Subject: Bridge measuring machine with a camera probe

Hello,

We supply inspection equipment to moulding and sheet-metal plants. They want to measure large parts without touching them, and we'd like to build our own bridge coordinate measuring machine with a video probe, 60 a year.

The measuring volume is 800 x 1000 x 600 mm. Parts weigh up to 1200 kg and stand up to 450 mm high on their fixtures. Fixtures are held by M8 screws, each pulling up to 2 kN. Leave capacity for another 1 kg of probe. Each axis should reach at least 400 mm/s, within half a second. We need a reading of 1 µm or finer, and a length error within 5 µm plus 1 µm for every 200 mm, checked to ISO 10360.

It stands in a clean inspection room at 20 °C ± 2 °C. It must fit 1.8 x 2.3 m of floor under a 3 m ceiling and weigh no more than 2 t empty. Dry air is there at 6 bar. Our desk with the controller stands beside it and gives 48 V for motors and 24, 12 and 5 V for the rest. We want one electrical connector on the machine.

After the stop button, every axis must stand within 100 mm. If power or air fails, the probe must not sink onto the part.

The works cost should stay below 35,000 euros. Our shop does general machining, sheet metal and assembly. It can't finish metre-long surfaces to a few microns, and its deburring drum takes only small pieces. Expensive tooling won't pay back at this volume.

Could you send us a design?

Regards,
Product manager, inspection equipment

---

**1. What has to move, and how hard**

Reaching 400 mm/s in 0.5 s means 0.8 m/s². The part may weigh 1200 kg, so moving it would take 1200 × 0.8 = 960 N before counting its table. I estimate a moving bridge with its carriage at 173 kg: 173 × 0.8 = 138 N. The table stays still and the bridge moves.

A gantry on raised guides would be lighter still. It needs two walls and a second long precision guide, which the cost aim rules out.

**2. Three stones hold the accuracy**

The shop can't finish long guides, so table, beam and ram are bought in lapped granite with threaded bushes. An aluminium beam would be lighter, but grows about 18 µm over 800 mm for each degree; granite grows about 5 µm.

- The table is 1430 x 1600 x 200 mm. Its left edge is the Y rail, 100 mm wide, so no separate rail has to be aligned.
- The beam is 110 x 170 mm. Under an estimated 55 kg of carriage and ram at mid-span it sags about 10 µm (540 N × 1252³ / (48 × 50,000 × 45 × 10⁶)). Error mapping takes this out.
- The ram is 75 mm square and 1000 mm long, with a 36 mm bore for the camera and lamp leads.

The table rests on three rubber mounts. With a 1200 kg part centred, the single right mount bears about 15 kN of its 20 kN. Two screws under the right corners, set 6 mm clear of the empty table, stop it from tipping.

**3. Guiding without friction**

Ball rails would follow their own screws and stick slightly at each reversal. Air pads average the stone's surface and don't wear. There are 27 pads, fed at 5.5 bar, which leaves 0.5 bar for filters and regulator.

- Seventeen pads sit on rigid adjusters and set position. Ten sit on spring plungers and press the guides together.
- A 60 mm pad with a 540 N spring works at 540 / 2827 = 0.19 MPa, about a third of supply.
- The two lift pads under the drive leg may each see an estimated 1690 N. On a 60 mm pad that is 0.6 MPa, more than the supply, so they are 94 mm across.
- The support leg stands on one oblong pad with two jets, so it flies level.

**4. One leg steers, the other only carries**

Two guiding legs would fight each other. The left leg guides the bridge, with side pads 350 mm apart along the rail. The right leg floats on the table's surface.

The drive leg is a hollow A356 sand casting with 8 mm walls. It is 643 mm high, and cables run up inside it. One pattern and one core are affordable at 60 a year. The support leg is an 80 x 120 x 5 mm extrusion held between shoe and flange by two M8 tie rods.

**5. One cheap drive, used three times**

Linear motors would be stiffer, but cost more and warm the frame. I use 48 V servos, a 6:1 toothed belt and a steel-corded axis belt that moves 100 mm a turn. The three units share most of their pieces. A thin flexure joins each belt to its axis, so the belt pulls but hardly pushes sideways.

| Axis | Needed at 0.8 m/s² | Rated force | Limit set |
|---|---|---|---|
| Y | 138 N | 230 N | 250 N |
| X | 55 × 0.8 = 44 N | 115 N | 140 N |
| Z, balanced | 17.8 × 0.8 = 14 N, and 10 N for an added 1 kg | 230 N | 250 N up |

Rated Y force is 0.64 N m × 6 × 0.95 × 2π / 0.1 m = 229 N. At 485 mm/s the motors turn at 1746 rpm, against 3000 rpm rated.

At full speed the bridge carries ½ × 173 × 0.485² = 20.3 J. The motor adds 250 N × 25 mm = 6.3 J over the damper's stroke. Each end damper takes 28 J, only 5% more than these 26.6 J, and the 173 kg are an estimate without the motor's rotor. The bridge must be weighed and the sum redone before release; above 28 J, the Y ends need larger dampers.

**6. Holding the ram up**

Ram and probe weigh about 16.8 kg, or 165 N. A counterweight would add that mass again to X and Y. An air cylinder of 25 mm bore does the same work at 0.34 MPa: 491 mm² × 0.34 = 167 N.

A spring-applied 8 N m brake on the Z shaft holds 8 / 0.0159 = 503 N, 2.9 times the weight with 1 kg added. It needs neither air nor power. A non-return valve and a 2 l reservoir keep the pads flying for some seconds while the axes stop.

**7. A carriage from one plate thickness**

The carriage must close round the beam, yet be fitted after it. It is a bolted ring of 15 mm aluminium plates, and the saddle uses the same stock. Pairs of pins, one round and one diamond, put the joints of the measuring frame back where they were. Three rear and two top pads locate the carriage; two front and one bottom pad preload it.

**8. Leads, tubes and covers**

All electrical leads meet at one connector on the guideway cover's rear. Those for bridge and carriage run through one or two energy chains, and the camera's and lamp's go on in a loop to the ram's top. Plugs and air unions part the leads that flex from some of the fixed ones, so a worn chain lead can be changed alone.

Covers are folded sheet, with two vacuum-formed shoulders and four printed nylon pieces. None needs a steel mould.

**Making, at 60 a year**

- Frame plates: milled from both sides, edge holes in jigs.
- Pads: turned or milled, hard anodised, lapped, then grooved, so that lapping can't change the grooves' depth.
- Shafts: turned, with both bearing seats ground in one holding.
- Stand: sawn tube and laser-cut plates, welded and powder coated.
- Sheet covers: laser-cut and bent. Large ones don't fit the drum, so their edges are brushed by hand.
- Table fixings: 42 turned stainless M8 inserts, bonded 165 x 200 mm apart.
- Bought: stones, motors, brake, belts, pulleys, bearings, dampers, scales, read heads, camera, lens and air fittings.

**Assembly and service**

1. Weld the stand and set the table on its mounts.
2. Slide the drive leg onto the rail with its adjusters wound back. Stand up the support leg, then pin and bolt on the beam.
3. Fit the Y and X drives and close the carriage round the beam and its cover.
4. Lower the ram into the cage and its piston into the cylinder; fit the Z belt and probe.
5. Run leads and tubes, then fit the other covers. Square the axes and map the errors.
6. In service, spanners reach the pad adjusters from the side. The brake comes off with its bracket, and the ring light, still on its lead, by one thumb screw.

**Check against the brief**

- Volume 800 x 1000 x 600 mm: met, at 804 x 1054 x 604 mm. The last 25 mm at each X end work against a damper's light return spring. The beam stands 665 mm above the table, so that the lens focuses from 2 mm below the table to 602 mm above it. With the beam at 615 mm it would reach only 552 mm.
- Parts 450 mm high: met; the carriage passes about 593 mm above the table.
- 1200 kg: met, off centre too. The worst part is a solid steel block 450 mm high, 800 mm wide and 425 mm long at the front of the volume, 425 mm from the table's middle. It puts about 6 + 11.8 × 0.425 + 1.5 = 12.5 kN on the front left mount; 0.9 kN of the 1.5 is for the bridge standing there too, the rest for the volume lying left of the table's middle. Softer rubber in this size bears only 9 kN, so the left pair is of hard rubber, made for 14 kN. The front right corner sinks 6 / 4.5 + (5 + 0.9) / 3.1 × 700 / 500 = 4 mm, which leaves 2 mm at the tipping screw.
- M8 screws at 2 kN: about 1.4 MPa in the bond; to be tested.
- Another 1 kg of probe: met, after resetting the air regulator to 175 N / 491 mm² = 0.36 MPa; it reaches 0.4 MPa.
- 400 mm/s: met at 485 mm/s. Near the ends the controller allows only 100 mm/s toward the stop: over the last 105 mm in Y, 65 mm in X and 10 mm in Z. An axis must brake there anyway: from 400 mm/s at 0.8 m/s² that takes 0.4² / (2 × 0.8) = 0.1 m. Half a second: the force is there, but settling is to be tested. The bridge on its belt may swing at an estimated 7 to 13 Hz, so the controller needs soft ramps. This is the price of a belt drive.
- Reading of 1 µm: met, 0.5 µm.
- Length error at 20 °C ± 2 °C: to be tested to ISO 10360. Temperature sensors on table, beam and carriage correct the scales, but not the part: at 22 °C, 1 m of steel is 11.5 × 2 = 23 µm longer, and only 10 µm are allowed. A sensor to lay on the part, on the same bus, must be added; the model has none yet.
- Floor and height: met by the machine, 1565 x 2080 mm and 2670 mm. The field of the safety scanners named below needs about 2 m of free floor beyond the 1.8 x 2.3 m (1.6 m/s walking × an estimated 0.5 s to stop + 1.2 m of reach). The seat at the desk must lie outside it or behind a fixed screen. Whether the room has this floor is still to be asked of the buyer; if not, fixed screens must replace the field there.
- 2 t: met, about 1.7 t.
- Air, voltages and one connector: met. Once the brake is open, the desk must lower its 24 V to 8 V.
- Stop within 100 mm: Y needs 20.3 J / 250 N = 81 mm, X 6.5 / 140 = 46 mm and Z, braked with only 60 N on its way up, 2.1 / 60 = 35 mm, each plus its rotor's share and the controller's delay; to be tested.
- Probe stays up: met by the brake's 2.9-fold hold; its closing time is to be tested. The brake acts through the Z belt. If that breaks while the air is off, the ram's own pads hold it: without air their springs press them onto the stone, with 2 × (3 × 540 + 2 × 190) = 4000 N over all four sides. With 1 kg added the ram weighs 175 N, so a friction of 175 / 4000 = 0.044 is enough, and dry anodised aluminium on granite has an estimated 0.15. This is to be proved with the belt slack, while the air goes and while it comes back.
- 35,000 euros: not costed. Shared drives, belts, one plate thickness and covers without moulds serve it.
- Other weak spots: Y can push with 250 N and has no guard over the table, so hands must stay clear. Two safety scanners are to be delivered with the machine, but aren't in the model yet. They stand on the floor under opposite corners and are wired to the desk, their field set by the measured Y stop. They stop automatic runs before anyone is within reach, and leave only slow joystick travel at X's 140 N. The pads' resistance to air hammer is calculated only.

The tests named here and the costing must come before the model's release.

design.py (build123d, millimetres) builds the pieces and their assembly, and ends with product, the parts list, where each made piece names the folder of its shop programs. Its other words: bodies: what moves as one, the first standing still; joins: how the copies of a body hold; joints: a tree, each at 0 in the pose drawn; stops: copies that meet at the end of a range; couples: gears, screws, belts and cables; followers: pushed along until they touch; cables: drawn only; order: each copy with the way it comes from, and how far; show: about six seconds of the product at work; slings: cloth or cord fast to two bodies; carries: the load of its use; yearly: how many are made in a year; spec: the ratings, loads, sizes and flows of such a product; drives: what moves each axis; tools: tool points with their payload. Part 1 of 5:

FILE: design.py
"""Moving-bridge coordinate measuring machine, 800 x 1000 x 600, on air bearings, with a video probe."""
import math
from functools import cache
from typing import NamedTuple

from build123d import *


X, Y, Z = Vector(1, 0, 0), Vector(0, 1, 0), Vector(0, 0, 1)
BOTH = (-1, 1)

Y_RANGE, X_RANGE, Z_RANGE = (-542, 512), (-469, 335), (-52, 552)
SPEED = 485
SLOW_ZONE = (80, 40, 10)  # from a limit switch to its damper or buffer

# Metric threads
PITCH = {3: 0.5, 4: 0.7, 5: 0.8, 6: 1, 8: 1.25, 10: 1.5, 16: 2}
CLEARANCE = {3: 3.4, 4: 4.5, 5: 5.5, 6: 6.6, 8: 9, 10: 11}
COUNTERBORE = {3: 6.5, 4: 8, 5: 10, 6: 11, 8: 15}
FINE = 1
WASHER, BEAM_WASHER = (5.3, 10, 1), (10.5, 20, 2)  # ISO 7089 M5 and M10
DOWEL_D, DOWEL_L, REAMING = 6, 16, 0.2  # ISO 2338 m6 in H7
DIAMOND_D, DIAMOND_L, DIAMOND_LAND, DIAMOND_ANGLE = 5.96, 18, 1, 30  # the head takes up 0.1 either way in the distance of two holes

# Stock
PLATE, TAPPED_SHEET, SHEET, THIN_SHEET, FOLD, LEAD_IN = 15, 4, 2, 1.5, 2, 0.5
EDGE_BREAK = 0.3

# Table; heights from its top, x and y from the middle of the insert grid
TABLE_TOP = 700  # over the floor
TABLE_END, TABLE_RIGHT, TABLE_LEFT, TABLE_T, TABLE_CHAMFER = 800, 570, -595, 200, 3
RAIL_X, RAIL_W, RAIL_TOP, GROOVE_FLOOR = -810, 100, -16, -84  # guideway section
INSERT_D, INSERT_L, INSERT_M, INSERT_THREAD_L, INSERT_SUNK, BOND = 20, 30, 8, 16, 0.5, 0.1
INSERT_PITCH, INSERT_COUNT = (165, 200), (6, 7)
PAPER, PAPER_AT = (297, 210, 0.3), (-82, -118)  # ISO 216 A4

# Stand
STAND_X, STAND_Y = (-730, 470), 700
POST, POST_WALL, POST_R, POST_FOOT = 100, 4, 8, 65
UPPER_RAIL, LOWER_RAIL, LOWER_RAIL_Z = (80, 100, 5, 10), (50, 50, 3, 6), 140  # width, height, wall, corner
MOUNT_D, MOUNT_H, MOUNT_Y, STAND_M, ANTI_TIP_GAP = 100, 40, 500, 16, 6
LARGE_MOUNT_D = 140  # the single mount on the right bears as much as the two on the left
RESERVOIR_D, RESERVOIR_L, RESERVOIR_RISE = 100, 300, 55
STAND_TOP = TABLE_TOP - TABLE_T - MOUNT_H
POST_L = STAND_TOP - PLATE - POST_FOOT
SIDE_RAIL_L, END_RAIL_L = 2 * STAND_Y - POST, STAND_X[1] - STAND_X[0] - POST

# Guideway cover
GUIDE_TOP, GUIDE_OUT, GUIDE_IN, GUIDE_R = 8, -995, -597, 20
GUIDE_FRONT, GUIDE_REAR = -940, 1110
GUIDE_KNEE, GUIDE_LOW, GUIDE_TUCK = -125, -250, 35  # the skirt below the knee
GUIDE_LOW_X = GUIDE_OUT + (GUIDE_KNEE - GUIDE_LOW) * math.tan(math.radians(GUIDE_TUCK))
CHANNEL_W, CHANNEL_END = 190, 860
RIB_Z, RIB_BOLT_Z, RIB_TOP, RIB_POST = (GUIDE_LOW, -165), -180, -50, 25
GUARD_LIP, GUARD_TAB, GUARD_WAYS = (-787, -203), 25, ((-880, 1040), (-860, 1000))
BELLOWS_W, BELLOWS_Z, BELLOWS_FOLDS, BELLOWS_SCREW_Z = 186, (1, 17), 40, 9
DECK_LAP, DECK_LAP_Y = 20, (920, 1085)
SOCKET_AT, SOCKET_CUT = (-760, -140), (112, 36)  # heavy-duty connector, size 24 B
BRAKING_BOX, BRAKING_PORTS = (110, 60, 45), {"X out": -40, "X in": -20, "Y in": 0, "Y out": 20, "coil": 40}

# Air pads and their adjusters
FLY = 0.01
PAD_D, PAD_T, TWIN_D, LIFT_D, LIFT_T, PAD_GAP = 60, 17, 34, 94, 21, 2
SHOE_PAD, SHOE_PORT_Y = (66, 106, 24), 26
PORT_Z, PORT_M, PORT_FLAT, PAD_GROOVE = 6, 5, 1, 0.07
JET_D, JET_Z, JET_BORE, JET_SEAT, JET_SEAT_DEPTH, JET_FEED = 3, (0.02, 2.02), 0.2, 3.05, 2.2, 2
PAD_GROOVE_SHARE, PAD_GROOVE_ANGLES = 0.7, (45, 135)
BALL_D, BALL_SUNK, SEAT_D, DRILL_POINT = 8, 3, 8.5, 118
# Heights from the ball's centre. An O-ring in each pad's seat snaps into the cove behind the ball and keeps the pad on it
KEEPER, KEEPER_GROOVE, COVE_D, COVE_AT = (7.5, 1.5), (0.5, 2.1), 3, (5, 2)
KEEPER_D = KEEPER[0] + 2 * KEEPER[1]
STUD_M, STUD_NECK, STUD_THREAD_END, STUD_L, STUD_HEXAGON = 12, 6, 26, 30, 8
PLUNGER_D, PLUNGER_LAND, STEM_D, STEM_END, STEM_CLIP, STEM_CLIP_Z, STEM_GROOVE_W = 8.5, 13, 4, 33, (3.2, 7, 0.6), 31, 0.65  # DIN 6799
# Disc springs DIN 2093 A 8. Four packs of three, 5.6 free, press a pad of 60 with 540 N; eleven single discs, 6.6 free, a twin pad with 190 N
STACK = (4.2, 8, 5.1)
GAP = PAD_T + PAD_GAP
FITTING_L, BRANCH_PITCH, TUBE, MAIN_TUBE = 16, 9, 4, 6
MANIFOLD, MANIFOLD_PORTS, MANIFOLD_FEED = (60, 40, 16), (-18, -6, 6, 18), 14

# Saddle; from the middle of the rail's top
FOOT_Y = 15
SADDLE_END = 227
SADDLE_Z = LIFT_T + PAD_GAP
CHEEK_X = RAIL_W / 2 + GAP
SADDLE_X = CHEEK_X + PLATE
CHEEK_LOW, SIDE_PAD_Z, UNDERSIDE = -64, -34, -TABLE_T - RAIL_TOP
HOOK_Z, HOOK_END, HOOK_X = UNDERSIDE - GAP, 170, -15
LIFT_PAD_Y, SIDE_PAD_Y, HOLD_PAD_Y = 178, 175, 140
CABLE_WAY_Y, CABLE_WAY_X, CABLE_WAY_LOW = (40, 102), (-67, -52), -48
Y_SCALE_Z, Y_SWITCH_Z = -124, -77

# Drive leg and foot cover
BEAM_Z, BEAM_Y = 665, -5
LEG_BASE, LEG_TOP = SADDLE_Z + PLATE, BEAM_Z - RAIL_TOP
LEG_W, LEG_FRONT, LEG_REAR, LEG_HEEL, LEG_FLARE = 180, (-89, -24), 145, (168, 64), (112, 120)
LEG_WALL, LEG_SOLE, LEG_FLANGE = 8, 22, (220, -26, 170, 20)  # flange: width, front, rear, thickness
LEG_DRAFT = 1.1  # front and rear fall away from the parting
HEEL_RELIEF = (10, 16)  # room for a spanner on the rear lock nut
LEG_LOWER_WINDOW, LEG_UPPER_WINDOW = ((-68, 68), (-58, 125)), ((-68, 8), (0, 128))
FOOT_W, FOOT_END, FOOT_WALL, FOOT_RIM, FOOT_LIP = 210, 230, 3, 9, (36, 46)
FOOT_TOE, FOOT_HUMP, FOOT_HUMP_Y, FOOT_APRON = (80, 59), (38, 128), 80, 178  # half width and height of the crown
FOOT_SEAM = 1.2  # each half seats on its end of the saddle before the two meet

# Beam and hoods; y and z from the beam's lower front edge
BEAM_X, BEAM_D, BEAM_H = (-800, 540), 110, 170  # the granite's top
SEAM_Z, BEAM_COVER_X, BEAM_COVER_T = 125, (-712, 465), 3
COVER_POST, COVER_POST_X = (60, 15, 70), range(-665, 416, 360)
BEAM_SKIRT_Z, BEAM_EDGE, BEAM_SEAT_Z = 207, 1, 158
DUCT, DUCT_X, DUCT_Y = (7, 11, 0.8), (-700, 440), 24.5
HOOD_LEFT, HOOD_RIGHT = (-920, -700), (455, 545)
HOOD_FRONT, HOOD_REAR, HOOD_H, HOOD_KNEE, HOOD_REAR_H = -5, 225, 245, 112, 200
CAP_L, CAP_WALL, CAP_LIP = 25, 3, 10
X_SCALE, X_SCALE_Z, SCALE_T, X_HEAD_X = (-635, 205), 93, 0.2, -100

# Support leg
SUPPORT_X, SUPPORT, SUPPORT_WALL = 500, (80, 120, 30), 5
SUPPORT_FLANGE, SHOE_LOW, SHOE_TOP, SPIGOT = (90, 120, 25), 6, 55, 5
SHOE_WEB, SHOE_SLOT, SHOE_POCKET = 12, (76, 12), (44, 72, 9)
TIE_Y, TIE_M, TIE_L, TIE_NUT = 45, 8, 620, (22, 12)
SUPPORT_L = BEAM_Z - SUPPORT_FLANGE[2] - SHOE_TOP

# Carriage covers; x from the ram, y and z from the beam's lower front edge
RAM_X = -55
TOWER_X, TOWER_Y, TOWER_R, TOWER_LOW = 115, (-185, 105), 50, -69
TOWER_TOP = 1305
TOWER_NOTCH, TOWER_MOUTH, TOWER_SCREW_Y, TOWER_SCREW_Z = (-50, 276), (52, -152), 90, (460, 860, 1260)
SHOULDER_H, SHOULDER_Y, SHOULDER_TOP, SHOULDER_R = 55, (-67, 238), 427, 165
SHOULDER_T, SHOULDER_EDGE, SHOULDER_ROOT, SHOULDER_CORNER, SHOULDER_RIM, SHOULDER_LIP, SHOULDER_DRAFT = 3, 9, 5, 14, 10, 3, 3
BEAM_WINDOW_Y, BEAM_WINDOW_Z, BEAM_WINDOW_STEP, SHOULDER_CHIN = (-12, 120), (-5, 258), 248, 170
BACK_POST_L, REAR_POST_L, BACK_FLANGE, REAR_KNEE = 10, 95, 25, -15

# Carriage frame
FRAME_X, FRAME_WAIST, SPINE_X, CAGE_Z = 150, 215, 111, (250, 585)
X_HEAD_HOLE, Z_HEAD_HOLE, AIR_HOLE = (-67, -10), (-50, 350), (92, 330)
FRONT_Y, REAR_Y = -GAP - PLATE, BEAM_D + GAP
FRAME_LOW, ARM_Z, ARM_Y, TIE_Z = -GAP - PLATE, BEAM_H + GAP, 30, 251
X_PAD_X, FRONT_PAD_Z, REAR_PAD_Z, TOP_PAD_Y, Z_PAD_Z = 115, 45, (32, 138), 62, (285, 550)
X_MANIFOLD_Z, Z_HEAD_Z, X_LINK_X, X_STOP_Y, X_SWITCH_Z, Z_STOP_Y = 100, 475, -35, 88, 88, 9
LINK_POST, VENT, VENT_GRID, VENT_Z = (46, 20), (70, 5), (100, 12, 2, 5), 1260
Z_BELT_X, Z_DRIVE_Z, Z_IDLER_Z, MAST_Z = 85, 425, 1275, (485, 1292)
MAST_WEB, MAST_FLANGE, MAST_T = 110, 65, 12
MAST_REAR = MAST_WEB - GAP
MAST_LEAD_X, MAST_LEAD_Z = 44, (662, 1188)

# Ram and probe; from the middle of the ram's lower end
RAM_END, RAM_W, RAM_R = 330, 75, 1
RAM_L, RAM_BORE, RAM_LEAD_IN, RAM_SCREW, YOKE_T = 1000, 36, 2, 25, 20
TWIN_X, RAM_SIDE_PAD_Y = 18.5, 5
CAGE_X = RAM_W / 2 + GAP
RAM_Y = FRONT_Y - CAGE_X
CAGE_Y = RAM_Y - CAGE_X
END_BLOCK, RAM_PILOT = (78, 35), (44.4, 3)
Z_SCALE, Z_SCALE_Y = (240, 880), -31
SHANK_D, SHANK_TOP, BARREL_D, BARREL_TAPER, BARREL_TIP_D, NOSE_D, NOSE_END = 36, -5, 40, (-135, -168), 32, 30, -190
CAMERA_D, CAMERA_Z, LENS_D, LENS_STEP, LENS_END, LENS_BORES = 30, (-95, -55), (28, 22), -105, -202, (28.5, 24)
C_MOUNT, C_PITCH, C_LENGTH = 25.4, 0.794, 4  # C-mount, 1"-32 UN
CAMERA_SOCKET = (12, 10)
COLLAR_D, COLLAR_CONE, COLLAR_SPIGOT = 64, -179, 44
RING_D, RING_Z, RING_ROOF, RING_BORE, RING_CHAMFER, DIFFUSER = 92, (-212, -192), -201.5, 86, 2, (85, 32, 2)
LAMP_BOARD, LAMP_POST_L, LAMP_LEAD_R, LAMP_LEAD_ANGLE, LAMP_LEAD_Z = (85, 36), 5, 38, 135, -46  # board and spacers
GROMMET_D, TUBE_GROMMET_D = 8, 12
SLIP, PRESS, SQUEEZE = 0.04, 0.02, 0.5

# Counterbalance
CYLINDER_AT, CYLINDER_D, CYLINDER_BORE, CYLINDER_Z = (-93, -58), 30, 25, (-49, 600)
CYLINDER_BLOCK, CYLINDER_FOOT_Z, CYLINDER_GUIDE_Z, CYLINDER_PORT_Z = 18, (-65, -37), (495, 515), -57
ROD_D, ROD_L, ROD_M, PISTON_NECK, PISTON_PLAY, CYLINDER_MOUTH = 10, 620, 6, 15, 0.006, 1.5
SWIVEL_D, SWIVEL_W, SWIVEL_BALL, SWIVEL_INNER_W = 18, 7, 13, 9
REGULATOR_AT = (93, 110)

# Drive units, alike but for the smaller motor of X and the brake of Z; z along its shaft from the middle of the axis belt
PULLEY_TEETH, PULLEY_PITCH, PULLEY_D, PULLEY_FLANGE = 20, 5, 30.6, 36  # AT5
BELT_W, BELT_T, BELT_TOOTH = 16, 1.5, (3, 1.2)
WHEEL_TEETH, WHEEL_D, PINION_TEETH, PINION_D, WHEEL_Z, SHORT_BELT = 108, 102.4, 18, 16.4, (-80, -64), (15, 1.2)  # 3GT
MOTOR_X, MOTOR_Z, MOTOR_W, MOTOR_PILOT, MOTOR_PCD, MOTOR_SHAFT, MOTOR_FLOOR = 90, -88, 57, 38.1, 66.67, 8, 7  # NEMA 23
MOTOR_L, MOTOR_TURN, MOTOR_SOCKET = (105, 80, 105), (180, 90, 0), (17, 40, 11)  # socket: diameter, reach, height over the encoder's end
DRIVE_STAND, DRIVE_WALL, DRIVE_PLATE_Z, DRIVE_FOOT_Z, DRIVE_TAIL, DRIVE_SIDE = 66, 12, (-62, -50), -125, -35, 44
BEARING, BEARING_PLAY, BEARING_FLOAT = (12, 28, 8), 0.02, 0.3  # 6001
HOUSING_D, HOUSING_FLANGE, HOUSING_TOP, HOUSING_PCD, HOUSING_WAIST = 36, (58, 6), -22, 47, 25
SHAFT_COLLAR, SHAFT_TOP, SHAFT_END, BRAKE_SHAFT_END, SPACER_RING = 15, 10, -90, -131, (16, 2)
PULLEY_HUB, WHEEL_HUB, PINION_HUB = 25, 28, 21
KEY_W, KEY_L, KEY_FLOOR, KEYWAY_TOP, KEY_Z = 4, 16, 3.5, 7.8, (-11, -80, -121)  # DIN 6885 A, under pulley, wheel and brake
BRAKE_D, BRAKE_Z, BRAKE_PCD, BRAKE_ANGLE, INSULATOR_T = 87, (-134, -93), 72, (100, 50, 10), 3
IDLER_SEAT, IDLER_BASE, IDLER_TAIL, IDLER_POST, IDLER_W, IDLER_ROWS, IDLER_TRAVEL = -52, 12, -56, 14, 32, (-42, -24), 10
JACK_PIN_X, JACK_Z, JACK_SLOT = -4, 5, (8, 10)
LINK_T, LINK_W, LINK_FOOT, LINK_HEAD, LINK_BLADE, LINK_RELIEF, CLAMP_T = 12, 30, 10, (50, 80), (8, 10.5), 2, 5
BELT_BACK = PULLEY_D / 2 + BELT_T
LINK_REACH = BELT_BACK + LINK_T
Y_BELT_X, Y_IDLER_Y, X_IDLER_X = RAIL_X + SADDLE_X + LINK_REACH, -779, 519
STOP_W, STOP_H, DAMPER_BLOCK_H, STOP_FOOT, STOP_SPREAD, STOP_AXIS = 30, 35, 38, 10, 8, GAP + PLATE / 2
DAMPER_M, DAMPER_PITCH, DAMPER_L, DAMPER_ROD, DAMPER_PISTON, STROKE, BUFFER, BUFFER_M = 14, 1.5, 85, 5, (10, 16), 25, 20, 6
DAMPER_BLOCK, BUFFER_BLOCK = (29, 15, 9, 3), (BUFFER, 32, 39, 54)  # from the end of travel: the upright's free side, its side toward the foot, the screws, the toe
SWITCH_X, SWITCH_W, SWITCH_T, THERMOMETER = (-6, 24), 12, 4, (12, 8, 4)
HEAD, HEAD_SHIM = (36, 15, 18), 1

# Energy chains and junction boards
CHAIN, CHAIN_ROOM, CHAIN_R, CHAIN_OUT, CHAIN_END, CHAIN_AT = (58, 22), (50, 12), 38, 45, 20, 70
CHAIN_H = 2 * CHAIN_R + CHAIN[1]
TRAY_W, TRAY_H, Y_TRAY_Z, X_TRAY_Z, X_TRAY = 66, 22, -140, 30, (-745, 520)
CLIP_EYE, CLIP_RISE = 12, 10
LANES = {"X motor": -21.5, "Z motor": -14.5, "trunk": -7, "X head": -0.5, "Z head": 4.5, "camera": 10, "air": 16.5, "Y head": 22.5}
RISERS = {"X head": -75, "Z head": -55, "camera": -35}  # where these leads go up the carriage's back
UNION, COUPLING, COUPLING_AT, COUPLING_Z = (11, 32), (12, 36), (18, 14), 240
HEAD_HOLE_D = COUPLING[0] + 1  # a read head's lead goes through with its plug on
HANGER_X, HANGER_W, HANGER_T = (-730, 495), 56, TAPPED_SHEET
BOARD, BOARD_T, BOARD_HOLES, BOARD_POST = (90, 80), 1.6, (40, 35), 8


def frame(at, z, x=None):
    """A place whose z, and x if given, point the ways named."""
    return Location(Plane(origin=at, z_dir=z, x_dir=x if x is not None else Y if abs(z.X) > 0.9 else X))


def spot(place, *point):
    return (place * Pos(*point)).position


def polar(radius, angle, z):
    return radius * math.cos(math.radians(angle)), radius * math.sin(math.radians(angle)), z


def middle(span):
    return (span[0] + span[1]) / 2


def about(size, centre=0):
    return centre - size / 2, centre + size / 2


# Datums: the pieces of one unit share its origin
TABLE = Pos(0, 0, TABLE_TOP)
FOOT = TABLE * Pos(RAIL_X, FOOT_Y, RAIL_TOP)
BEAM = TABLE * Pos(0, BEAM_Y, BEAM_Z)
SHOE = TABLE * Pos(SUPPORT_X, BEAM_Y + BEAM_D / 2, 0)
CARRIAGE = BEAM * Pos(RAM_X, 0, 0)
RAM = CARRIAGE * Pos(0, RAM_Y, RAM_END - BEAM_Z)
YOKE = RAM * Pos(0, 0, RAM_L)
CYLINDER = CARRIAGE * Pos(*CYLINDER_AT)
SWIVEL_AT = (CYLINDER_AT[0], CYLINDER_AT[1] - RAM_Y)
SWIVEL = YOKE * Pos(*SWIVEL_AT, SWIVEL_W / 2)
PISTON_ROD = SWIVEL * Pos(0, 0, -SWIVEL_INNER_W / 2 - ROD_L)
REGULATOR = CARRIAGE * frame((REGULATOR_AT[0], FRONT_Y, REGULATOR_AT[1]), -Y)
GROMMETS = [RAM * Rot(0, 0, LAMP_LEAD_ANGLE) * p for p in (Pos(LAMP_LEAD_R, 0, RING_Z[1]), frame((BARREL_D / 2, 0, LAMP_LEAD_Z), X))]
GROMMETS += [TABLE * Pos(*way, GUIDE_LOW) for way in GUARD_WAYS]
LAMP = RAM * frame((0, 0, RING_ROOF), -Z, Vector(polar(1, LAMP_LEAD_ANGLE, 0)))

POSTS = [Pos(x, way * STAND_Y, POST_FOOT) for x in STAND_X for way in BOTH]
MOUNTS = [Pos(x, y, STAND_TOP) for x, y in ((STAND_X[0], -MOUNT_Y), (STAND_X[0], MOUNT_Y), (STAND_X[1], 0))]
STAND_PLATES = [p * Pos(0, 0, z) for z in (-PLATE, POST_L) for p in POSTS] + [m * Pos(0, 0, -PLATE) for m in MOUNTS[:2]]
UPPER_RAIL_Z = STAND_TOP - PLATE - UPPER_RAIL[1] / 2
SIDE_RAILS = [frame((x, 0, 0), Z, Y) for x in STAND_X]
END_RAILS = [Pos(middle(STAND_X), way * STAND_Y, 0) for way in BOTH]
REAR_RAIL = Pos(0, 0, UPPER_RAIL_Z) * END_RAILS[1]
AIR_UNIT, RESERVOIR = (REAR_RAIL * frame((x, UPPER_RAIL[0] / 2, -20), Y, -X) for x in (60, -290))
INSERTS = [TABLE * p * Pos(0, 0, -INSERT_SUNK) for p in GridLocations(*INSERT_PITCH, *INSERT_COUNT)]
RIBS = [TABLE * Pos(0, way * (TABLE_END + PLATE / 2), 0) for way in BOTH]
SOCKET = TABLE * frame((SOCKET_AT[0], GUIDE_REAR, SOCKET_AT[1]), Y)
BRAKING_UNIT = TABLE * frame((-700, GUIDE_REAR - TAPPED_SHEET, -55), -Y, X)
HANGERS = [BEAM * Pos(x, BEAM_D, X_TRAY_Z) for x in HANGER_X]
COVER_POSTS = [BEAM * Pos(x, 2 * BEAM_COVER_T + COVER_POST[1] / 2, BEAM_H) for x in COVER_POST_X]

# Lists of three run Y, X, Z
Y_BELT_Z, X_BELT_Z, Z_BELT_Y = GROOVE_FLOOR - IDLER_SEAT, BEAM_H - IDLER_SEAT, DRIVE_STAND - GAP
MAST_X = Z_BELT_X + IDLER_SEAT
YOKE_REAR = Z_BELT_Y - LINK_REACH - RAM_Y
DRIVES = [TABLE * frame((Y_BELT_X, TABLE_END + DRIVE_STAND, Y_BELT_Z), Z, -X),
          BEAM * frame((BEAM_X[0] - DRIVE_STAND, BEAM_D / 2, X_BELT_Z), Z, Y),
          CARRIAGE * frame((Z_BELT_X, Z_BELT_Y, Z_DRIVE_Z), X, -Z)]
MOTORS = [d * Pos(MOTOR_X, 0, MOTOR_Z) for d in DRIVES]
MOTOR_CASES = [m * Rot(0, 0, angle) for m, angle in zip(MOTORS, MOTOR_TURN)]
BEARINGS = [d * Pos(0, 0, z) for d in DRIVES for z in (DRIVE_PLATE_Z[0], HOUSING_TOP - BEARING[2])]
SPACER_RINGS = [d * Pos(0, 0, z) for d in DRIVES for z in (WHEEL_Z[1], HOUSING_TOP)]
KEY_SEATS = [frame((KEY_FLOOR, 0, z), X, Z) for z in KEY_Z]
KEYS = [d * seat for d in DRIVES for seat in KEY_SEATS[:2]] + [DRIVES[2] * KEY_SEATS[2]]
IDLERS = [TABLE * frame((Y_BELT_X, Y_IDLER_Y, Y_BELT_Z), Z, -Y),
          BEAM * frame((X_IDLER_X, BEAM_D / 2, X_BELT_Z), Z, X),
          CARRIAGE * frame((Z_BELT_X, Z_BELT_Y, Z_IDLER_Z), X, Z)]
BELT_SPANS = [(a.position - b.position).length for a, b in zip(DRIVES, IDLERS)]
LINKS = [FOOT * frame((SADDLE_X, -middle(LINK_HEAD), Y_BELT_Z - RAIL_TOP), X, Y),
         CARRIAGE * frame((X_LINK_X, BEAM_D / 2 + LINK_REACH, X_BELT_Z), -Y, X),
         YOKE * frame((Z_BELT_X, YOKE_REAR, YOKE_T / 2), Y, -Z)]
YOKE_Z = RAM_END + RAM_L - BEAM_Z
STOPS = [*(FOOT * frame((RAIL_W / 2, end + way * SADDLE_END, SIDE_PAD_Z), X, Y * way) for way, end in zip(BOTH, Y_RANGE)),
         *(CARRIAGE * frame((end + way * FRAME_X, X_STOP_Y, BEAM_H), Z, X * way) for way, end in zip(BOTH, X_RANGE)),
         *(CARRIAGE * frame((MAST_X, Z_STOP_Y, YOKE_Z + end + YOKE_T * (way > 0)), X, Z * way) for way, end in zip(BOTH, Z_RANGE))]
DAMPERS = [s * frame((0, 0, STOP_AXIS), X) for s in STOPS[:4]]
BUFFERS = [s * frame((BUFFER, 0, STOP_AXIS), -X) for s in STOPS[4:]]
# The switches lie beside the path: outer cheek, rear plate and yoke pass over them, and cover them to the end of travel
SWITCHES = [*(FOOT * frame((-RAIL_W / 2, end + way * (SADDLE_END - STROKE - SLOW_ZONE[0]), Y_SWITCH_Z), -X, Y * way) for way, end in zip(BOTH, Y_RANGE)),
            *(CARRIAGE * frame((end + way * (FRAME_X - STROKE - SLOW_ZONE[1]), BEAM_D, X_SWITCH_Z), Y, X * way) for way, end in zip(BOTH, X_RANGE)),
            *(s * frame((-SLOW_ZONE[2], 0, 0), Z, -X) for s in STOPS[4:])]
THERMOMETERS = [TABLE * frame((-835, TABLE_END, -45), Y), BEAM * frame((-560, BEAM_D, 70), Y, -X), CARRIAGE * frame((80, -GAP, 305), Y, -X)]
HEADS = [FOOT * frame((-CHEEK_X, 0, Y_SCALE_Z), X, Y),
         CARRIAGE * frame((X_HEAD_X, -GAP, X_SCALE_Z), Y, X),
         CARRIAGE * frame((-CAGE_X, RAM_Y + Z_SCALE_Y, Z_HEAD_Z), X, -Z)]
SCALES = [TABLE * frame((RAIL_X - RAIL_W / 2, 0, RAIL_TOP + Y_SCALE_Z), -X, Y),
          BEAM * frame((middle(X_SCALE), 0, X_SCALE_Z), -Y, X),
          RAM * frame((-RAM_W / 2, Z_SCALE_Y, middle(Z_SCALE)), -X, Z)]
MANIFOLDS = [FOOT * frame((0, 0, SADDLE_Z), -Z, X),
             CARRIAGE * frame((0, REAR_Y, X_MANIFOLD_Z), -Y, Z),
             CARRIAGE * frame((CAGE_X, RAM_Y, middle(Z_PAD_Z)), -X, Y)]
BOARDS = [TABLE * frame((-915, GUIDE_REAR - TAPPED_SHEET, -60), -Y, X),
          BEAM * frame((-750, BEAM_D, 120), Y, X),
          CARRIAGE * frame((-10, REAR_Y + PLATE, 213), Y, -X)]
CHAINS = [FOOT * frame((-SADDLE_X, -CHAIN_AT, Y_TRAY_Z + SHEET + CHAIN_H - RAIL_TOP), Z, Y),
          CARRIAGE * Pos(CHAIN_AT, REAR_Y + PLATE, X_TRAY_Z + SHEET + CHAIN_H)]
CHAIN_ANCHORS = [middle(Y_RANGE), middle(X_RANGE)]
CHAIN_ENDS = [c * p for c, x in zip(CHAINS, CHAIN_ANCHORS) for p in (frame((x, CHAIN_OUT, -CHAIN_H), -Z), Pos(0, CHAIN_OUT, 0))]
Y_TRAY_X, X_TRAY_Y = RAIL_X - SADDLE_X - CHAIN_OUT, REAR_Y + PLATE + CHAIN_OUT
Y_LANE_Z, X_LANE_Z = (z + SHEET + CHAIN[1] / 2 for z in (Y_TRAY_Z, X_TRAY_Z))
SADDLE_LANE_Z = Y_LANE_Z + 2 * CHAIN_R - RAIL_TOP
# What flexes in a chain is parted from the fixed leads beside the saddle, in the left hood and under the carriage's rear cover
UNIONS = [FOOT * frame((Y_TRAY_X - LANES["air"] - RAIL_X, COUPLING_AT[0], SADDLE_LANE_Z + COUPLING_AT[1]), Y), BEAM * frame((-843, 168, X_LANE_Z), Y)]
COUPLINGS = [FOOT * frame((Y_TRAY_X - LANES["Y head"] - RAIL_X, COUPLING_AT[0], SADDLE_LANE_Z - COUPLING_AT[1]), Y),
             *(CARRIAGE * Pos(x, X_TRAY_Y + LANES[lead], COUPLING_Z) for lead, x in RISERS.items())]
CLIPS = [*(CARRIAGE * frame((MAST_X - MAST_T, 55, z), -X, Z) for z in (635, 915)), YOKE * frame((0, 45, YOKE_T), Z, Y)]

# Pad seats: z leaves the guide face, x points to the air port
LIFT_PADS = [FOOT * frame((0, way * LIFT_PAD_Y, 0), Z, Y * -way) for way in BOTH]
SIDE_PADS = [FOOT * frame((side * RAIL_W / 2, way * SIDE_PAD_Y, SIDE_PAD_Z), X * side, Y * -way) for side in BOTH for way in BOTH]
HOLD_PADS = [FOOT * frame((HOOK_X, way * HOLD_PAD_Y, UNDERSIDE), -Z, Y * -way) for way in BOTH]
REAR_PADS = [*(CARRIAGE * frame((way * X_PAD_X, BEAM_D, REAR_PAD_Z[1]), Y, X * -way) for way in BOTH), CARRIAGE * frame((0, BEAM_D, REAR_PAD_Z[0]), Y, X)]
TOP_PADS = [CARRIAGE * frame((way * X_PAD_X, TOP_PAD_Y, BEAM_H), Z, X * -way) for way in BOTH]
BOTTOM_PADS = [CARRIAGE * frame((0, BEAM_D / 2, 0), -Z, -X)]
FRONT_PADS = [CARRIAGE * frame((way * X_PAD_X, 0, FRONT_PAD_Z), -Y, X * -way) for way in BOTH]
# Front and rear of the ram each have twin pads side by side, which hold it against twist, and one pad above them
RAM_REAR_PADS, RAM_FRONT_PADS = ([CARRIAGE * frame(Vector(x, RAM_Y, z) + face * RAM_W / 2, face, port)
                                  for x, z, port in ((TWIN_X, Z_PAD_Z[0], Z), (-TWIN_X, Z_PAD_Z[0], Z), (0, Z_PAD_Z[1], -Z))] for face in (Y, -Y))
RAM_LEFT_PADS, RAM_RIGHT_PADS = ([CARRIAGE * frame(Vector(0, RAM_Y + RAM_SIDE_PAD_Y, z) + face * RAM_W / 2, face, Z * -way) for way, z in zip(BOTH, Z_PAD_Z)] for face in (-X, X))
PADS = SIDE_PADS + HOLD_PADS + REAR_PADS + TOP_PADS + BOTTOM_PADS + FRONT_PADS + RAM_LEFT_PADS + RAM_RIGHT_PADS + RAM_REAR_PADS[2:] + RAM_FRONT_PADS[2:]
TWIN_PADS = RAM_REAR_PADS[:2] + RAM_FRONT_PADS[:2]
SEATS = [*PADS, *TWIN_PADS, *LIFT_PADS, SHOE]
# Rigid pads guide and sprung pads preload them; across the narrow Y rail the cheeks give enough
SPRUNG = HOLD_PADS + BOTTOM_PADS + FRONT_PADS + RAM_RIGHT_PADS + RAM_FRONT_PADS[::-1]
RIGID = [seat for seat in SEATS if seat not in SPRUNG]
SHOE_PORTS = [SHOE * Pos(0, way * SHOE_PORT_Y) for way in BOTH]
# A branch fitting feeds its own jet and, by a short loop, the one beside it
BRANCHED, PLAIN = [*TWIN_PADS[::2], SHOE_PORTS[0]], [*PADS, *TWIN_PADS[1::2], *LIFT_PADS, SHOE_PORTS[1]]


def balls(seats, rise=0):
    return [seat * Pos(0, 0, FLY + (LIFT_T if seat in LIFT_PADS else PAD_T) - BALL_SUNK + rise) for seat in seats]


def port_of(seat):
    if seat in SHOE_PORTS:
        return seat * Pos(0, 0, FLY + PAD_T)
    d = LIFT_D if seat in LIFT_PADS else TWIN_D if seat in TWIN_PADS else PAD_D
    return seat * frame((d / 2 - PORT_FLAT, 0, FLY + PORT_Z), X)


STUD_NUTS = balls(SEATS[:-1], BALL_SUNK + PAD_GAP + PLATE - FLY) + [SHOE * Pos(0, 0, GAP + SHOE_WEB)]
FITTINGS = [*map(port_of, PLAIN), CYLINDER * frame((0, -CYLINDER_BLOCK, CYLINDER_PORT_Z), -Y)]


class Screws(NamedTuple):
    """Like screws: each place lies under a head, grip is what they clamp, sunk the depth of their counterbore."""
    standard: str
    size: float
    length: float
    grip: float
    sunk: float
    places: list

    def only(self, start, stop=None):
        return self._replace(places=self.places[start:stop])

    def on(self, datum):
        return [datum.inverse() * p for p in self.places]

    @property
    def depth(self):
        return math.ceil(self.length - self.grip + 2 * PITCH[self.size])


def screws(size, length, grip, *rows, sunk=0, standard="ISO4762"):
    """Each row: the datums, the way the heads face, and the points under the heads."""
    return Screws(standard, size, length, grip, sunk, [d * frame(p, way) for datums, way, points in rows for d in datums for p in points])


def buttons(size, length, grip, *rows):
    return screws(size, length, grip, *rows, standard="ISO7380")


def plate_screws(*rows):
    """M6 screws sunk in one plate, into the edge of the next; the points lie on the plate's outer face."""
    sunk = 7
    return screws(6, 20, PLATE - sunk, *[(d, way, [Vector(p) - way * sunk for p in points]) for d, way, points in rows], sunk=sunk)


def set_screws(size, length, *rows):
    """The points are where the tips bear."""
    return screws(size, length, 0, *[(d, way, [Vector(p) + way * length for p in points]) for d, way, points in rows], standard="ISO4026")


# Screw patterns, with medium thread locker on all that moves
EDGE = PLATE / 2
AIR_UNIT_SCREWS = screws(5, 10, 4, ([AIR_UNIT], Z, [(way * 95, 0, 4) for way in BOTH]))
RESERVOIR_SCREWS = screws(5, 10, 4, ([RESERVOIR], Z, [(way * (RESERVOIR_L / 2 + 15), 0, 4) for way in BOTH]))
BRAKING_UNIT_SCREWS = screws(4, 8, 4, ([BRAKING_UNIT], Z, [(way * (BRAKING_BOX[0] / 2 + 8), 0, 4) for way in BOTH]))
RIB_SCREWS = screws(8, 30, PLATE, *[([rib], Y * way, [(x, way * EDGE, RIB_BOLT_Z) for x in (-835, -640)]) for way, rib in zip(BOTH, RIBS)])
OUTER_COVER_SCREWS = buttons(4, 10, SHEET, (RIBS, -X, [(GUIDE_OUT, 0, z) for z in (-62, -105)]))
INNER_COVER_SCREWS = buttons(4, 10, SHEET, (RIBS, X, [(GUIDE_IN, 0, z) for z in (-62, -150)]))
GUARD_SCREWS = buttons(4, 10, SHEET, (RIBS, -Z, [(x, 0, GUIDE_LOW - SHEET) for x in (-880, -625)]))
GUARD_TAB_SCREWS = buttons(4, 6, SHEET, ([TABLE], Y, [(x, GUIDE_REAR + SHEET, GUIDE_LOW + 15) for x in (-880, -625)]))
SOCKET_SCREWS = screws(4, 8, 4, ([SOCKET], Z, [(i * 65, j * 16, 4) for i in BOTH for j in BOTH]))
FOOT_SCREWS = buttons(4, 12, FOOT_WALL + SHEET, *[([FOOT], Y * way, [(s * (CHEEK_X + EDGE), way * (FOOT_END + SHEET), BELLOWS_SCREW_Z) for s in BOTH]) for way in BOTH])
DECK_SCREWS = buttons(4, 6, SHEET, *[([TABLE], Y * -way, [(RAIL_X + s * (CHEEK_X + EDGE), way * (CHANNEL_END - SHEET), RAIL_TOP + BELLOWS_SCREW_Z) for s in BOTH]) for way in BOTH])
DECK_LAP_SCREWS = buttons(4, 6, SHEET, ([TABLE], Z, [(RAIL_X - side * (CHANNEL_W + DECK_LAP) / 2, y, GUIDE_TOP) for side in BOTH for y in DECK_LAP_Y]))
CHEEK_SCREWS = plate_screws(([FOOT], Z, [(side * (CHEEK_X + EDGE), y, LEG_BASE) for side in BOTH for y in (-200, -110, 15, 120, 200)]))
HOOK_SCREWS = plate_screws(([FOOT], -Z, [(-CHEEK_X - EDGE, y, HOOK_Z - PLATE) for y in (-150, -50, 50, 150)]))
LEG_SCREWS = screws(8, 30, PLATE, ([FOOT], -Z, [(side * 52, y, SADDLE_Z) for side in BOTH for y in (-70, 139)]))
BEAM_GRIP = BEAM_SEAT_Z + BEAM_WASHER[2]
BEAM_SCREW_X = (-768, -736, *about(44, SUPPORT_X))  # the first pair stands clear of the X drive's bushes
BEAM_SCREWS = screws(10, 180, BEAM_GRIP, ([BEAM], Z, [(x, BEAM_D / 2 + j * 30, BEAM_GRIP) for x in BEAM_SCREW_X for j in BOTH]))
TIE_RODS = Screws("ROD", TIE_M, TIE_L, TIE_L - 16, 0, [SHOE * Pos(0, way * TIE_Y, SHOE_TOP + SPIGOT + TIE_L - 16) for way in BOTH])
HANGER_SCREWS = screws(6, 12, HANGER_T, (HANGERS, Y, [(way * 15, HANGER_T, 22) for way in BOTH]))
HOOD_SCREWS = buttons(4, 6, THIN_SHEET, (HANGERS, Y, [(way * 16, HOOD_REAR - BEAM_D, -20) for way in BOTH]))
Y_TRAY_SCREWS = buttons(4, 10, SHEET, (RIBS, Z, [(Y_TRAY_X + way * 13, 0, Y_TRAY_Z + SHEET) for way in BOTH]))
X_TRAY_SCREWS = buttons(4, 6, SHEET, (HANGERS, Z, [(0, X_TRAY_Y - BEAM_D + way * 13, SHEET) for way in BOTH]))
CHAIN_BRACKET_SCREWS = buttons(4, 10, SHEET, (CHAINS, Y, [(way * 11, SHEET, 20) for way in BOTH]))
CHAIN_SCREWS = buttons(4, 6, SHEET, (CHAINS, Z, [(0, CHAIN_OUT + way * 13, SHEET) for way in BOTH]))
ANCHOR_SCREWS = buttons(4, 6, SHEET, *[([c], -Z, [(x, CHAIN_OUT + way * 13, -CHAIN_H - SHEET) for way in BOTH]) for c, x in zip(CHAINS, CHAIN_ANCHORS)])
COVER_POST_SCREWS = screws(5, 50, 42, (COVER_POSTS, Z, [(0, 0, 42)]), sunk=COVER_POST[2] - 42)
BEAM_COVER_SCREWS = buttons(4, 10, BEAM_COVER_T, (COVER_POSTS, Z, [(way * 20, 0, COVER_POST[2] + BEAM_COVER_T) for way in BOTH]))
FRONT_PLATE_SCREWS = plate_screws(([CARRIAGE], -Y, [(way * x, FRONT_Y, z + EDGE) for z, xs in ((FRAME_LOW, (45, 130)), (TIE_Z, (40, 95))) for x in xs for way in BOTH]))
REAR_PLATE_SCREWS = plate_screws(([CARRIAGE], Y, [(way * x, REAR_Y + PLATE, z + EDGE) for z, x in ((FRAME_LOW, 130), (ARM_Z, 135), (TIE_Z, 95)) for way in (-1, 0, 1)]))
CAGE_REAR_SCREWS = plate_screws(([CARRIAGE], Y, [(side * (CAGE_X + EDGE), -GAP, z) for side in BOTH for z in (280, middle(CAGE_Z), 555)]))
CAGE_FRONT_SCREWS = plate_screws(([CARRIAGE], -Y, [(side * (CAGE_X + EDGE), CAGE_Y - PLATE, z) for side in BOTH for z in (280, middle(CAGE_Z), 555)]))
MAST_SCREWS = plate_screws(([CARRIAGE], -Y, [(MAST_X - MAST_T / 2, FRONT_Y, z) for z in range(495, 564, 34)]))
BRAKE_BRACKET_SCREWS = screws(6, 25, BRAKE_ANGLE[2] + INSULATOR_T, (DRIVES[2:], Y, [(way * 25, BRAKE_ANGLE[2] + INSULATOR_T - DRIVE_STAND, BRAKE_Z[0] - 32) for way in BOTH]))
BRAKE_SCREWS = screws(4, 45, 38, (DRIVES[2:], Z, [polar(BRAKE_PCD / 2, a, BRAKE_Z[0] + 38) for a in (30, 150, 270)]), sunk=3)
POST_SCREWS = plate_screws(([CARRIAGE], -Z, [(X_LINK_X + way * 15, BEAM_D / 2 + LINK_REACH + LINK_POST[1] / 2, ARM_Z) for way in BOTH]))
CYLINDER_SCREWS = screws(5, 25, PLATE, ([CARRIAGE], Y, [(CYLINDER_AT[0] + way * 13, -GAP, z) for z in (CYLINDER_PORT_Z, middle(CYLINDER_GUIDE_Z)) for way in BOTH]))
REGULATOR_SCREWS = screws(4, 20, PLATE, ([REGULATOR], -Z, [(0, way * 14, -PLATE) for way in BOTH]))
END_BLOCK_SCREWS = screws(5, 35, 25, ([RAM], -Z, [(i * RAM_SCREW, j * RAM_SCREW, -25) for i in BOTH for j in BOTH]), sunk=END_BLOCK[1] - 25)
YOKE_SCREWS = screws(5, 30, YOKE_T, ([YOKE], Z, [(i * RAM_SCREW, j * RAM_SCREW, YOKE_T) for i in BOTH for j in BOTH]))
ROD_SCREW = screws(ROD_M, 20, SWIVEL_INNER_W, ([SWIVEL], Z, [(0, 0, SWIVEL_INNER_W / 2)]))
SHANK_SCREWS = set_screws(5, 20, ([RAM], Y, [(0, (SHANK_D - SLIP) / 2, z) for z in (-13, -26)]))
CAMERA_SCREW = set_screws(4, 5, ([RAM], -Y, [(0, -CAMERA_D / 2, -62)]))
COLLAR_SCREW = set_screws(4, 16, ([RAM], Y, [(0, (NOSE_D - SLIP) / 2, -185)]))
THUMB_SCREW = set_screws(4, 25, ([RAM], -Y, [(0, -(COLLAR_SPIGOT - SLIP) / 2, -197)]))
LAMP_SCREWS = buttons(3, 5, DIFFUSER[2], ([LAMP], Z, [polar(37, a, BOARD_T + LAMP_POST_L + DIFFUSER[2]) for a in (60, 180, 300)]))
TOWER_SCREWS = buttons(5, 8, SHEET, *[([CARRIAGE], X * side, [(side * TOWER_X, TOWER_SCREW_Y, z) for z in TOWER_SCREW_Z]) for side in BOTH])
FLOOR_SCREWS = buttons(4, 10, SHEET, ([CARRIAGE], -Z, [(side * 63, FRONT_Y + EDGE, TOWER_LOW) for side in BOTH]))
BACK_SCREWS = buttons(4, 8, SHEET, ([CARRIAGE], Y, [(MAST_X + x, MAST_REAR + BACK_POST_L + SHEET, z) for x in (9, 44) for z in (530, 870, 1210)]))
REAR_COVER_SCREWS = buttons(4, 8, SHEET, ([CARRIAGE], Y, [(side * 90, REAR_Y + PLATE + REAR_POST_L + SHEET, z) for side in BOTH for z in (5, 230)]))
DRIVE_SCREWS = screws(6, 25, DRIVE_WALL, *[([d], Y * -side, [(way * 22, side * (DRIVE_STAND - DRIVE_WALL), z) for way in BOTH for z in (-98, -116)]) for d, side in zip(DRIVES, (1, -1, -1))])
HOUSING_SCREWS = screws(4, 16, HOUSING_FLANGE[1], (DRIVES, Z, [polar(HOUSING_PCD / 2, a, DRIVE_PLATE_Z[1] + HOUSING_FLANGE[1]) for a in (0, 120, 240)]))
MOTOR_PLATE_SCREWS = screws(5, 35, DRIVE_PLATE_Z[0] - MOTOR_Z + WASHER[2], (MOTORS, -Z, [(i * 16, j * 37.5, -WASHER[2]) for i in BOTH for j in BOTH]))
MOTOR_SCREWS = screws(4, 12, 5, (MOTORS, -Z, [polar(MOTOR_PCD / 2, a, -5) for a in (45, 135, 225, 315)]))
PULLEY_SCREWS = set_screws(4, 5, (DRIVES, X, [(KEY_FLOOR + KEY_W, 0, KEY_Z[0] - 4)]))
WHEEL_SCREWS = set_screws(4, 6, (DRIVES, X, [(KEY_FLOOR + KEY_W, 0, KEY_Z[1] - 5)]))
PINION_SCREWS = set_screws(3, 6, (MOTORS, X, [(MOTOR_SHAFT / 2 - 0.5, 0, 5)]))
IDLER_BLOCK_SCREWS = screws(5, 20, IDLER_BASE + WASHER[2], (IDLERS, Z, [(x, way * IDLER_W / 4, IDLER_SEAT + IDLER_BASE + WASHER[2]) for x in IDLER_ROWS for way in BOTH]))
IDLER_SCREWS = screws(6, 35, 22, (IDLERS, Z, [(0, 0, 11)]))
JACK_SCREWS = set_screws(5, 20, (IDLERS, X, [(JACK_PIN_X + DOWEL_D / 2, 0, IDLER_SEAT + JACK_Z)]))
LINK_SCREWS = screws(5, 16, 5, (LINKS, Z, [(0, way * 8, 5) for way in BOTH]), sunk=LINK_BLADE[1] - 5)
CLAMP_SCREWS = screws(3, 16, BELT_T + CLAMP_T, (LINKS, Z, [(middle(LINK_HEAD) + i * 2 * PULLEY_PITCH, j * 11, LINK_T + BELT_T + CLAMP_T) for i in BOTH for j in BOTH]))
STOP_SCREWS = screws(5, 20, STOP_FOOT, *[(stops, Z, [(xs[2], way * STOP_SPREAD, STOP_FOOT) for way in BOTH]) for stops, xs in ((STOPS[:4], DAMPER_BLOCK), (STOPS[4:], BUFFER_BLOCK))])
SWITCH_SCREWS = buttons(3, 10, SWITCH_T, (SWITCHES, Z, [(x, 0, SWITCH_T) for x in (8, 18)]))
HEAD_SCREWS = screws(3, 20, PLATE + HEAD_SHIM, (HEADS, -Z, [(way * 12, 0, -PLATE) for way in BOTH]))
MANIFOLD_SCREWS = screws(4, 20, PLATE, (MANIFOLDS, -Z, [(way * 25, 0, -PLATE) for way in BOTH]))
CLIP_SCREWS = buttons(4, 10, SHEET, (CLIPS, Z, [(0, -14, SHEET)]))
BOARD_SCREWS = buttons(3, 6, BOARD_T, (BOARDS, Z, [(i * BOARD_HOLES[0], j * BOARD_HOLES[1], BOARD_POST + BOARD_T) for i in BOTH for j in BOTH]))


def posts_under(pattern, height, stud=6):
    """The male-female standoffs that a pattern's screws go into."""
    return Screws("standoff", pattern.size, height + stud, height, 0, [p * Pos(0, 0, -pattern.grip) for p in pattern.places])


LAMP_POSTS, BOARD_POSTS = posts_under(LAMP_SCREWS, LAMP_POST_L), posts_under(BOARD_SCREWS, BOARD_POST, TAPPED_SHEET)
BACK_POSTS, REAR_POSTS = posts_under(BACK_SCREWS, BACK_POST_L), posts_under(REAR_COVER_SCREWS, REAR_POST_L)

# Pairs of pins locate the joints of the measuring frame. Each row: the copy that they are pressed into, the way they stand out of it, and their points
CAGE_DOWELS = [(side * (CAGE_X + EDGE), z) for side in BOTH for z in (310, 525)]
DOWEL_ROWS = {
    "cheeks": ("Saddle plate-1", FOOT, -Z, [(side * (CHEEK_X + EDGE), way * 160, SADDLE_Z) for side in BOTH for way in BOTH]),
    "leg": ("Saddle plate-1", FOOT, Z, [(0, y, LEG_BASE) for y in (-73, 143)]),
    "beam left": ("Drive leg-1", BEAM, Z, [(x, BEAM_D / 2, 0) for x in (-786, -714)]),
    "beam right": ("Support flange-1", BEAM, Z, [(SUPPORT_X + way * 25, BEAM_D / 2, 0) for way in BOTH]),
    "rear plate": ("Rear plate-1", CARRIAGE, -Y, [(side * 75, REAR_Y, z + EDGE) for z in (FRAME_LOW, ARM_Z) for side in BOTH]),
    "front plate": ("Front plate-1", CARRIAGE, Y, [(side * 82, -GAP, z + EDGE) for z in (FRAME_LOW, TIE_Z) for side in BOTH]),
    "cage sides": ("Front plate-1", CARRIAGE, -Y, [(x, FRONT_Y, z) for x, z in CAGE_DOWELS]),
    "cage front": ("Front cage plate-1", CARRIAGE, Y, [(x, CAGE_Y, z) for x, z in CAGE_DOWELS[::3]]),
    "mast": ("Front plate-1", CARRIAGE, Y, [(MAST_X - MAST_T / 2, -GAP, z) for z in (512, 546)]),
    **{f"{a} jack": (seat, idler, Z, [(JACK_PIN_X, 0, IDLER_SEAT)]) for a, seat, idler in zip("YXZ", ("Granite table-1", "Granite beam-1", "Mast-1"), IDLERS)},
}
DOWELS = [(row, datum * frame(p, way)) for row, (_, datum, way, points) in DOWEL_ROWS.items() for p in points[::2]]

# The first of a pair is round; the second is a diamond pin, pressed in with its lands square to the line between the two
DIAMOND_PINS = [(row, datum * frame(q, way, Vector(q) - Vector(p))) for row, (_, datum, way, points) in DOWEL_ROWS.items() for p, q in zip(points[::2], points[1::2])]
PINS = {f"{kind}-{k}": pin for kind, pins in (("Dowel", DOWELS), ("Diamond pin", DIAMOND_PINS)) for k, pin in enumerate(pins, 1)}


# ---------------------------------------------------------------- Features

CUT, KEEP = Mode.SUBTRACT, Mode.INTERSECT
ACROSS = {"X": (Plane.YZ, X), "Y": (Plane.XZ, Y), "Z": (Plane.XY, Z)}


def outline(axis, at, corners):
    """A sketch square to an axis. A corner is (u, v), or (u, v, radius)."""
    plane, way = ACROSS[axis]
    with BuildSketch(Plane(way * at, plane.x_dir, plane.z_dir)) as sketch:
        Polygon(*[c[:2] for c in corners], align=None)
        for u, v, *radius in corners:
            if radius and radius[0] > 0:
                fillet(sketch.vertices().sort_by_distance((u, v, 0))[0], radius[0])
    return sketch.sketch


def oblong(us, vs, radius=0):
    return [(us[0], vs[0], radius), (us[1], vs[0], radius), (us[1], vs[1], radius), (us[0], vs[1], radius)]


def symmetric(half):
    return [*half, *((-c[0], *c[1:]) for c in reversed(half))]


def prism(axis, span, corners, mode=Mode.ADD):
    extrude(outline(axis, min(span), corners), abs(span[1] - span[0]), dir=ACROSS[axis][1], mode=mode)


def block(xs, ys, zs, mode=Mode.ADD):
    prism("Z", zs, oblong(xs, ys), mode)


def turned(corners, mode=Mode.ADD):
    """A profile of (radius, z) corners, revolved about z."""
    revolve(outline("Y", 0, corners), Axis.Z, mode=mode)


def rounds(d, span, places=(Pos(),), mode=Mode.ADD):
    with Locations(*[p * Pos(0, 0, middle(span)) for p in places]):
        Cylinder(d / 2, abs(span[1] - span[0]), mode=mode)


def holes(d, span, places=(Pos(),)):
    rounds(d, span, places, CUT)


def slots(length, width, span, places):
    with BuildSketch(*[Plane(p * Pos(0, 0, span[0])) for p in places]) as sketch:
        SlotOverall(length, width)
    extrude(sketch.sketch, span[1] - span[0], mode=CUT)


def clearance_holes(pattern, datum):
    holes(CLEARANCE[pattern.size], (-pattern.grip, 0), pattern.on(datum))
    if pattern.sunk:
        holes(COUNTERBORE[pattern.size], (0, pattern.sunk), pattern.on(datum))


def tapped_holes(pattern, datum, through=0):
    """Threads at their major diameter; a blind one is drilled three pitches deeper."""
    mouth, pitch = -pattern.grip, PITCH[pattern.size]
    holes(pattern.size, (mouth - (through or pattern.depth), mouth), pattern.on(datum))
    if not through:
        holes(pattern.size - pitch, (mouth - pattern.depth - 3 * pitch, mouth), pattern.on(datum))


def set_screw_holes(pattern, datum):
    holes(pattern.size, (-pattern.length - 1, 6), pattern.on(datum))


def dowel_holes(datum, *rows):
    """Drilled, and reamed a little past the pin's end."""
    places = [datum.inverse() * place for row, place in PINS.values() if row in rows]
    holes(DOWEL_D, about(DOWEL_L + 2), places)
    holes(DOWEL_D - REAMING, about(DOWEL_L + 3), places)


def adjuster_holes(pads, datum):
    holes(STUD_M, (GAP, SADDLE_Z + PLATE), [datum.inverse() * p for p in pads])


def manifold_holes(axis, datum):
    clearance_holes(MANIFOLD_SCREWS.only(2 * axis, 2 * axis + 2), datum)
    for way in BOTH if axis else (-1, 0, 1):
        holes(13 if way else 11, (-PLATE, 0), [datum.inverse() * MANIFOLDS[axis] * Pos(way * MANIFOLD_FEED, 0)])


def round_socket(d, span, place):
    """A shell round a keyed insert."""
    mouth = (span[1] - 6, span[1])
    rounds(d, span, [place])
    holes(d - 2, mouth, [place])
    rounds(d - 4, mouth, [place])
    holes(2, mouth, [place * Pos(d / 2 - 2.2, 0)])


def folded(path, t, radius=FOLD):
    """The section of a bent sheet that lies to the left of a path; a corner may name its own inner radius."""
    points = [Vector(*p[:2]) for p in path]
    ways = [(b - a).normalized() for a, b in zip(points, points[1:])]
    near, far = [], []
    for k, p in enumerate(points):
        before, after = ways[max(k - 1, 0)], ways[min(k, len(ways) - 1)]
        turn, r = before.cross(after).Z, (*path[k], radius)[2]
        q = p + Z.cross(before + after) * (t / (1 + before.dot(after)))
        radii = (r + t, r) if turn > 1e-6 else (r, r + t) if turn < -1e-6 else (0, 0)
        near.append((p.X, p.Y, radii[0]))
        far.append((q.X, q.Y, radii[1]))
    return near + far[::-1]


def break_cut_edges(sheet, t, size):
    """Outline and cut-outs of a sheet too large to tumble are brushed on both sides; the brush's round is a chamfer here."""
    if size:
        normals = {}
        for face in sheet.faces():
            for edge in face.edges():
                normals.setdefault(edge, []).append(face.normal_at(edge @ 0.5))
        square = [edge for edge, ways in normals.items() if abs(ways[0].dot(ways[-1])) < 0.1]
        chamfer([edge for edge in square if not edge.is_closed and abs(edge.length - t) > 0.01], size)


# ---------------------------------------------------------------- Stand and table

def box_tube(axis, span, w, h, wall, r):
    prism(axis, span, oblong(about(w), about(h), r))
    prism(axis, span, oblong(about(w - 2 * wall), about(h - 2 * wall), r - wall), CUT)


def make_stand_leg():
    with BuildPart() as leg:
        box_tube("Z", (0, POST_L), POST, POST, POST_WALL, POST_R)
    return leg.part


def stand_rail(length, section, *patterns):
    """A length of tube with a vent for welding in its underside."""
    with BuildPart() as rail:
        box_tube("X", about(length), *section)
        holes(4.5, (-section[1] / 2, 0))
        for pattern in patterns:
            tapped_holes(pattern, REAR_RAIL, through=section[2])
    return rail.part


def make_upper_side_rail():
    return stand_rail(SIDE_RAIL_L, UPPER_RAIL)


def make_upper_end_rail():
    return stand_rail(END_RAIL_L, UPPER_RAIL, AIR_UNIT_SCREWS, RESERVOIR_SCREWS)


def make_lower_side_rail():
    return stand_rail(SIDE_RAIL_L, LOWER_RAIL)


def make_lower_end_rail():
    return stand_rail(END_RAIL_L, LOWER_RAIL)


def stand_plate(size):
    with BuildPart() as plate:
        prism("Z", (0, PLATE), oblong(about(size), about(size), POST_R))
        holes(STAND_M, (0, PLATE))
    return plate.part


def make_stand_plate():
    return stand_plate(POST)


def make_mount_plate():
    return stand_plate(LARGE_MOUNT_D)


def make_levelling_foot():
    with BuildPart() as foot:
        turned([(0, 0), (50, 0), (50, 10), (20, 24), (STAND_M / 2, 24), (STAND_M / 2, 90), (0, 90)])
        hexagon(24, (24, 34))
    return foot.part


def make_isolating_mount(d):
    with BuildPart() as mount:
        r = d / 2
        turned([(0, 0), (r, 0), (r, 4), (r - 5, MOUNT_H / 2, 30), (r, MOUNT_H - 4), (r, MOUNT_H), (0, MOUNT_H)])
        rounds(STAND_M, (1 - PLATE, 0))
    return mount.part


def make_air_unit():
    """Shut-off valve, two filters, regulator with gauge, and pressure switch on one bracket."""
    with BuildPart() as unit:
        block(about(210), about(30), (0, 4))
        prism("X", about(170), oblong(about(40), (4, 50), 5))
        rounds(36, (20, 110), [frame((x, 0, 28), -Y) for x in (-25, 17)])
        rounds(30, (20, 60), [frame((x, 0, 28), -Y) for x in (-65, 59)])
        rounds(36, (50, 64), [Pos(59, 0)])
        holes(MAIN_TUBE, (75, 85), [frame((0, 0, 28), X * way) for way in BOTH])
        clearance_holes(AIR_UNIT_SCREWS, AIR_UNIT)
    return unit.part


def make_reservoir():
    """Its non-return valve keeps the pads flying for some seconds after the supply fails."""
    axis = [frame((0, 0, RESERVOIR_RISE), X)]
    with BuildPart() as tank:
        rounds(RESERVOIR_D, about(RESERVOIR_L), axis)
        fillet(tank.edges().filter_by(GeomType.CIRCLE), 30)
        block(about(RESERVOIR_L + 50), about(30), (0, 4))
        block(about(RESERVOIR_L - 80), about(30), (4, 10))
        for way in BOTH:
            holes(MAIN_TUBE, (way * (RESERVOIR_L / 2 - 10), way * RESERVOIR_L / 2), axis)
        clearance_holes(RESERVOIR_SCREWS, RESERVOIR)
    return tank.part


TABLE_BUSHES = [RIB_SCREWS, DRIVE_SCREWS.only(0, 4), IDLER_BLOCK_SCREWS.only(0, 4), STOP_SCREWS.only(0, 4), SWITCH_SCREWS.only(0, 4)]
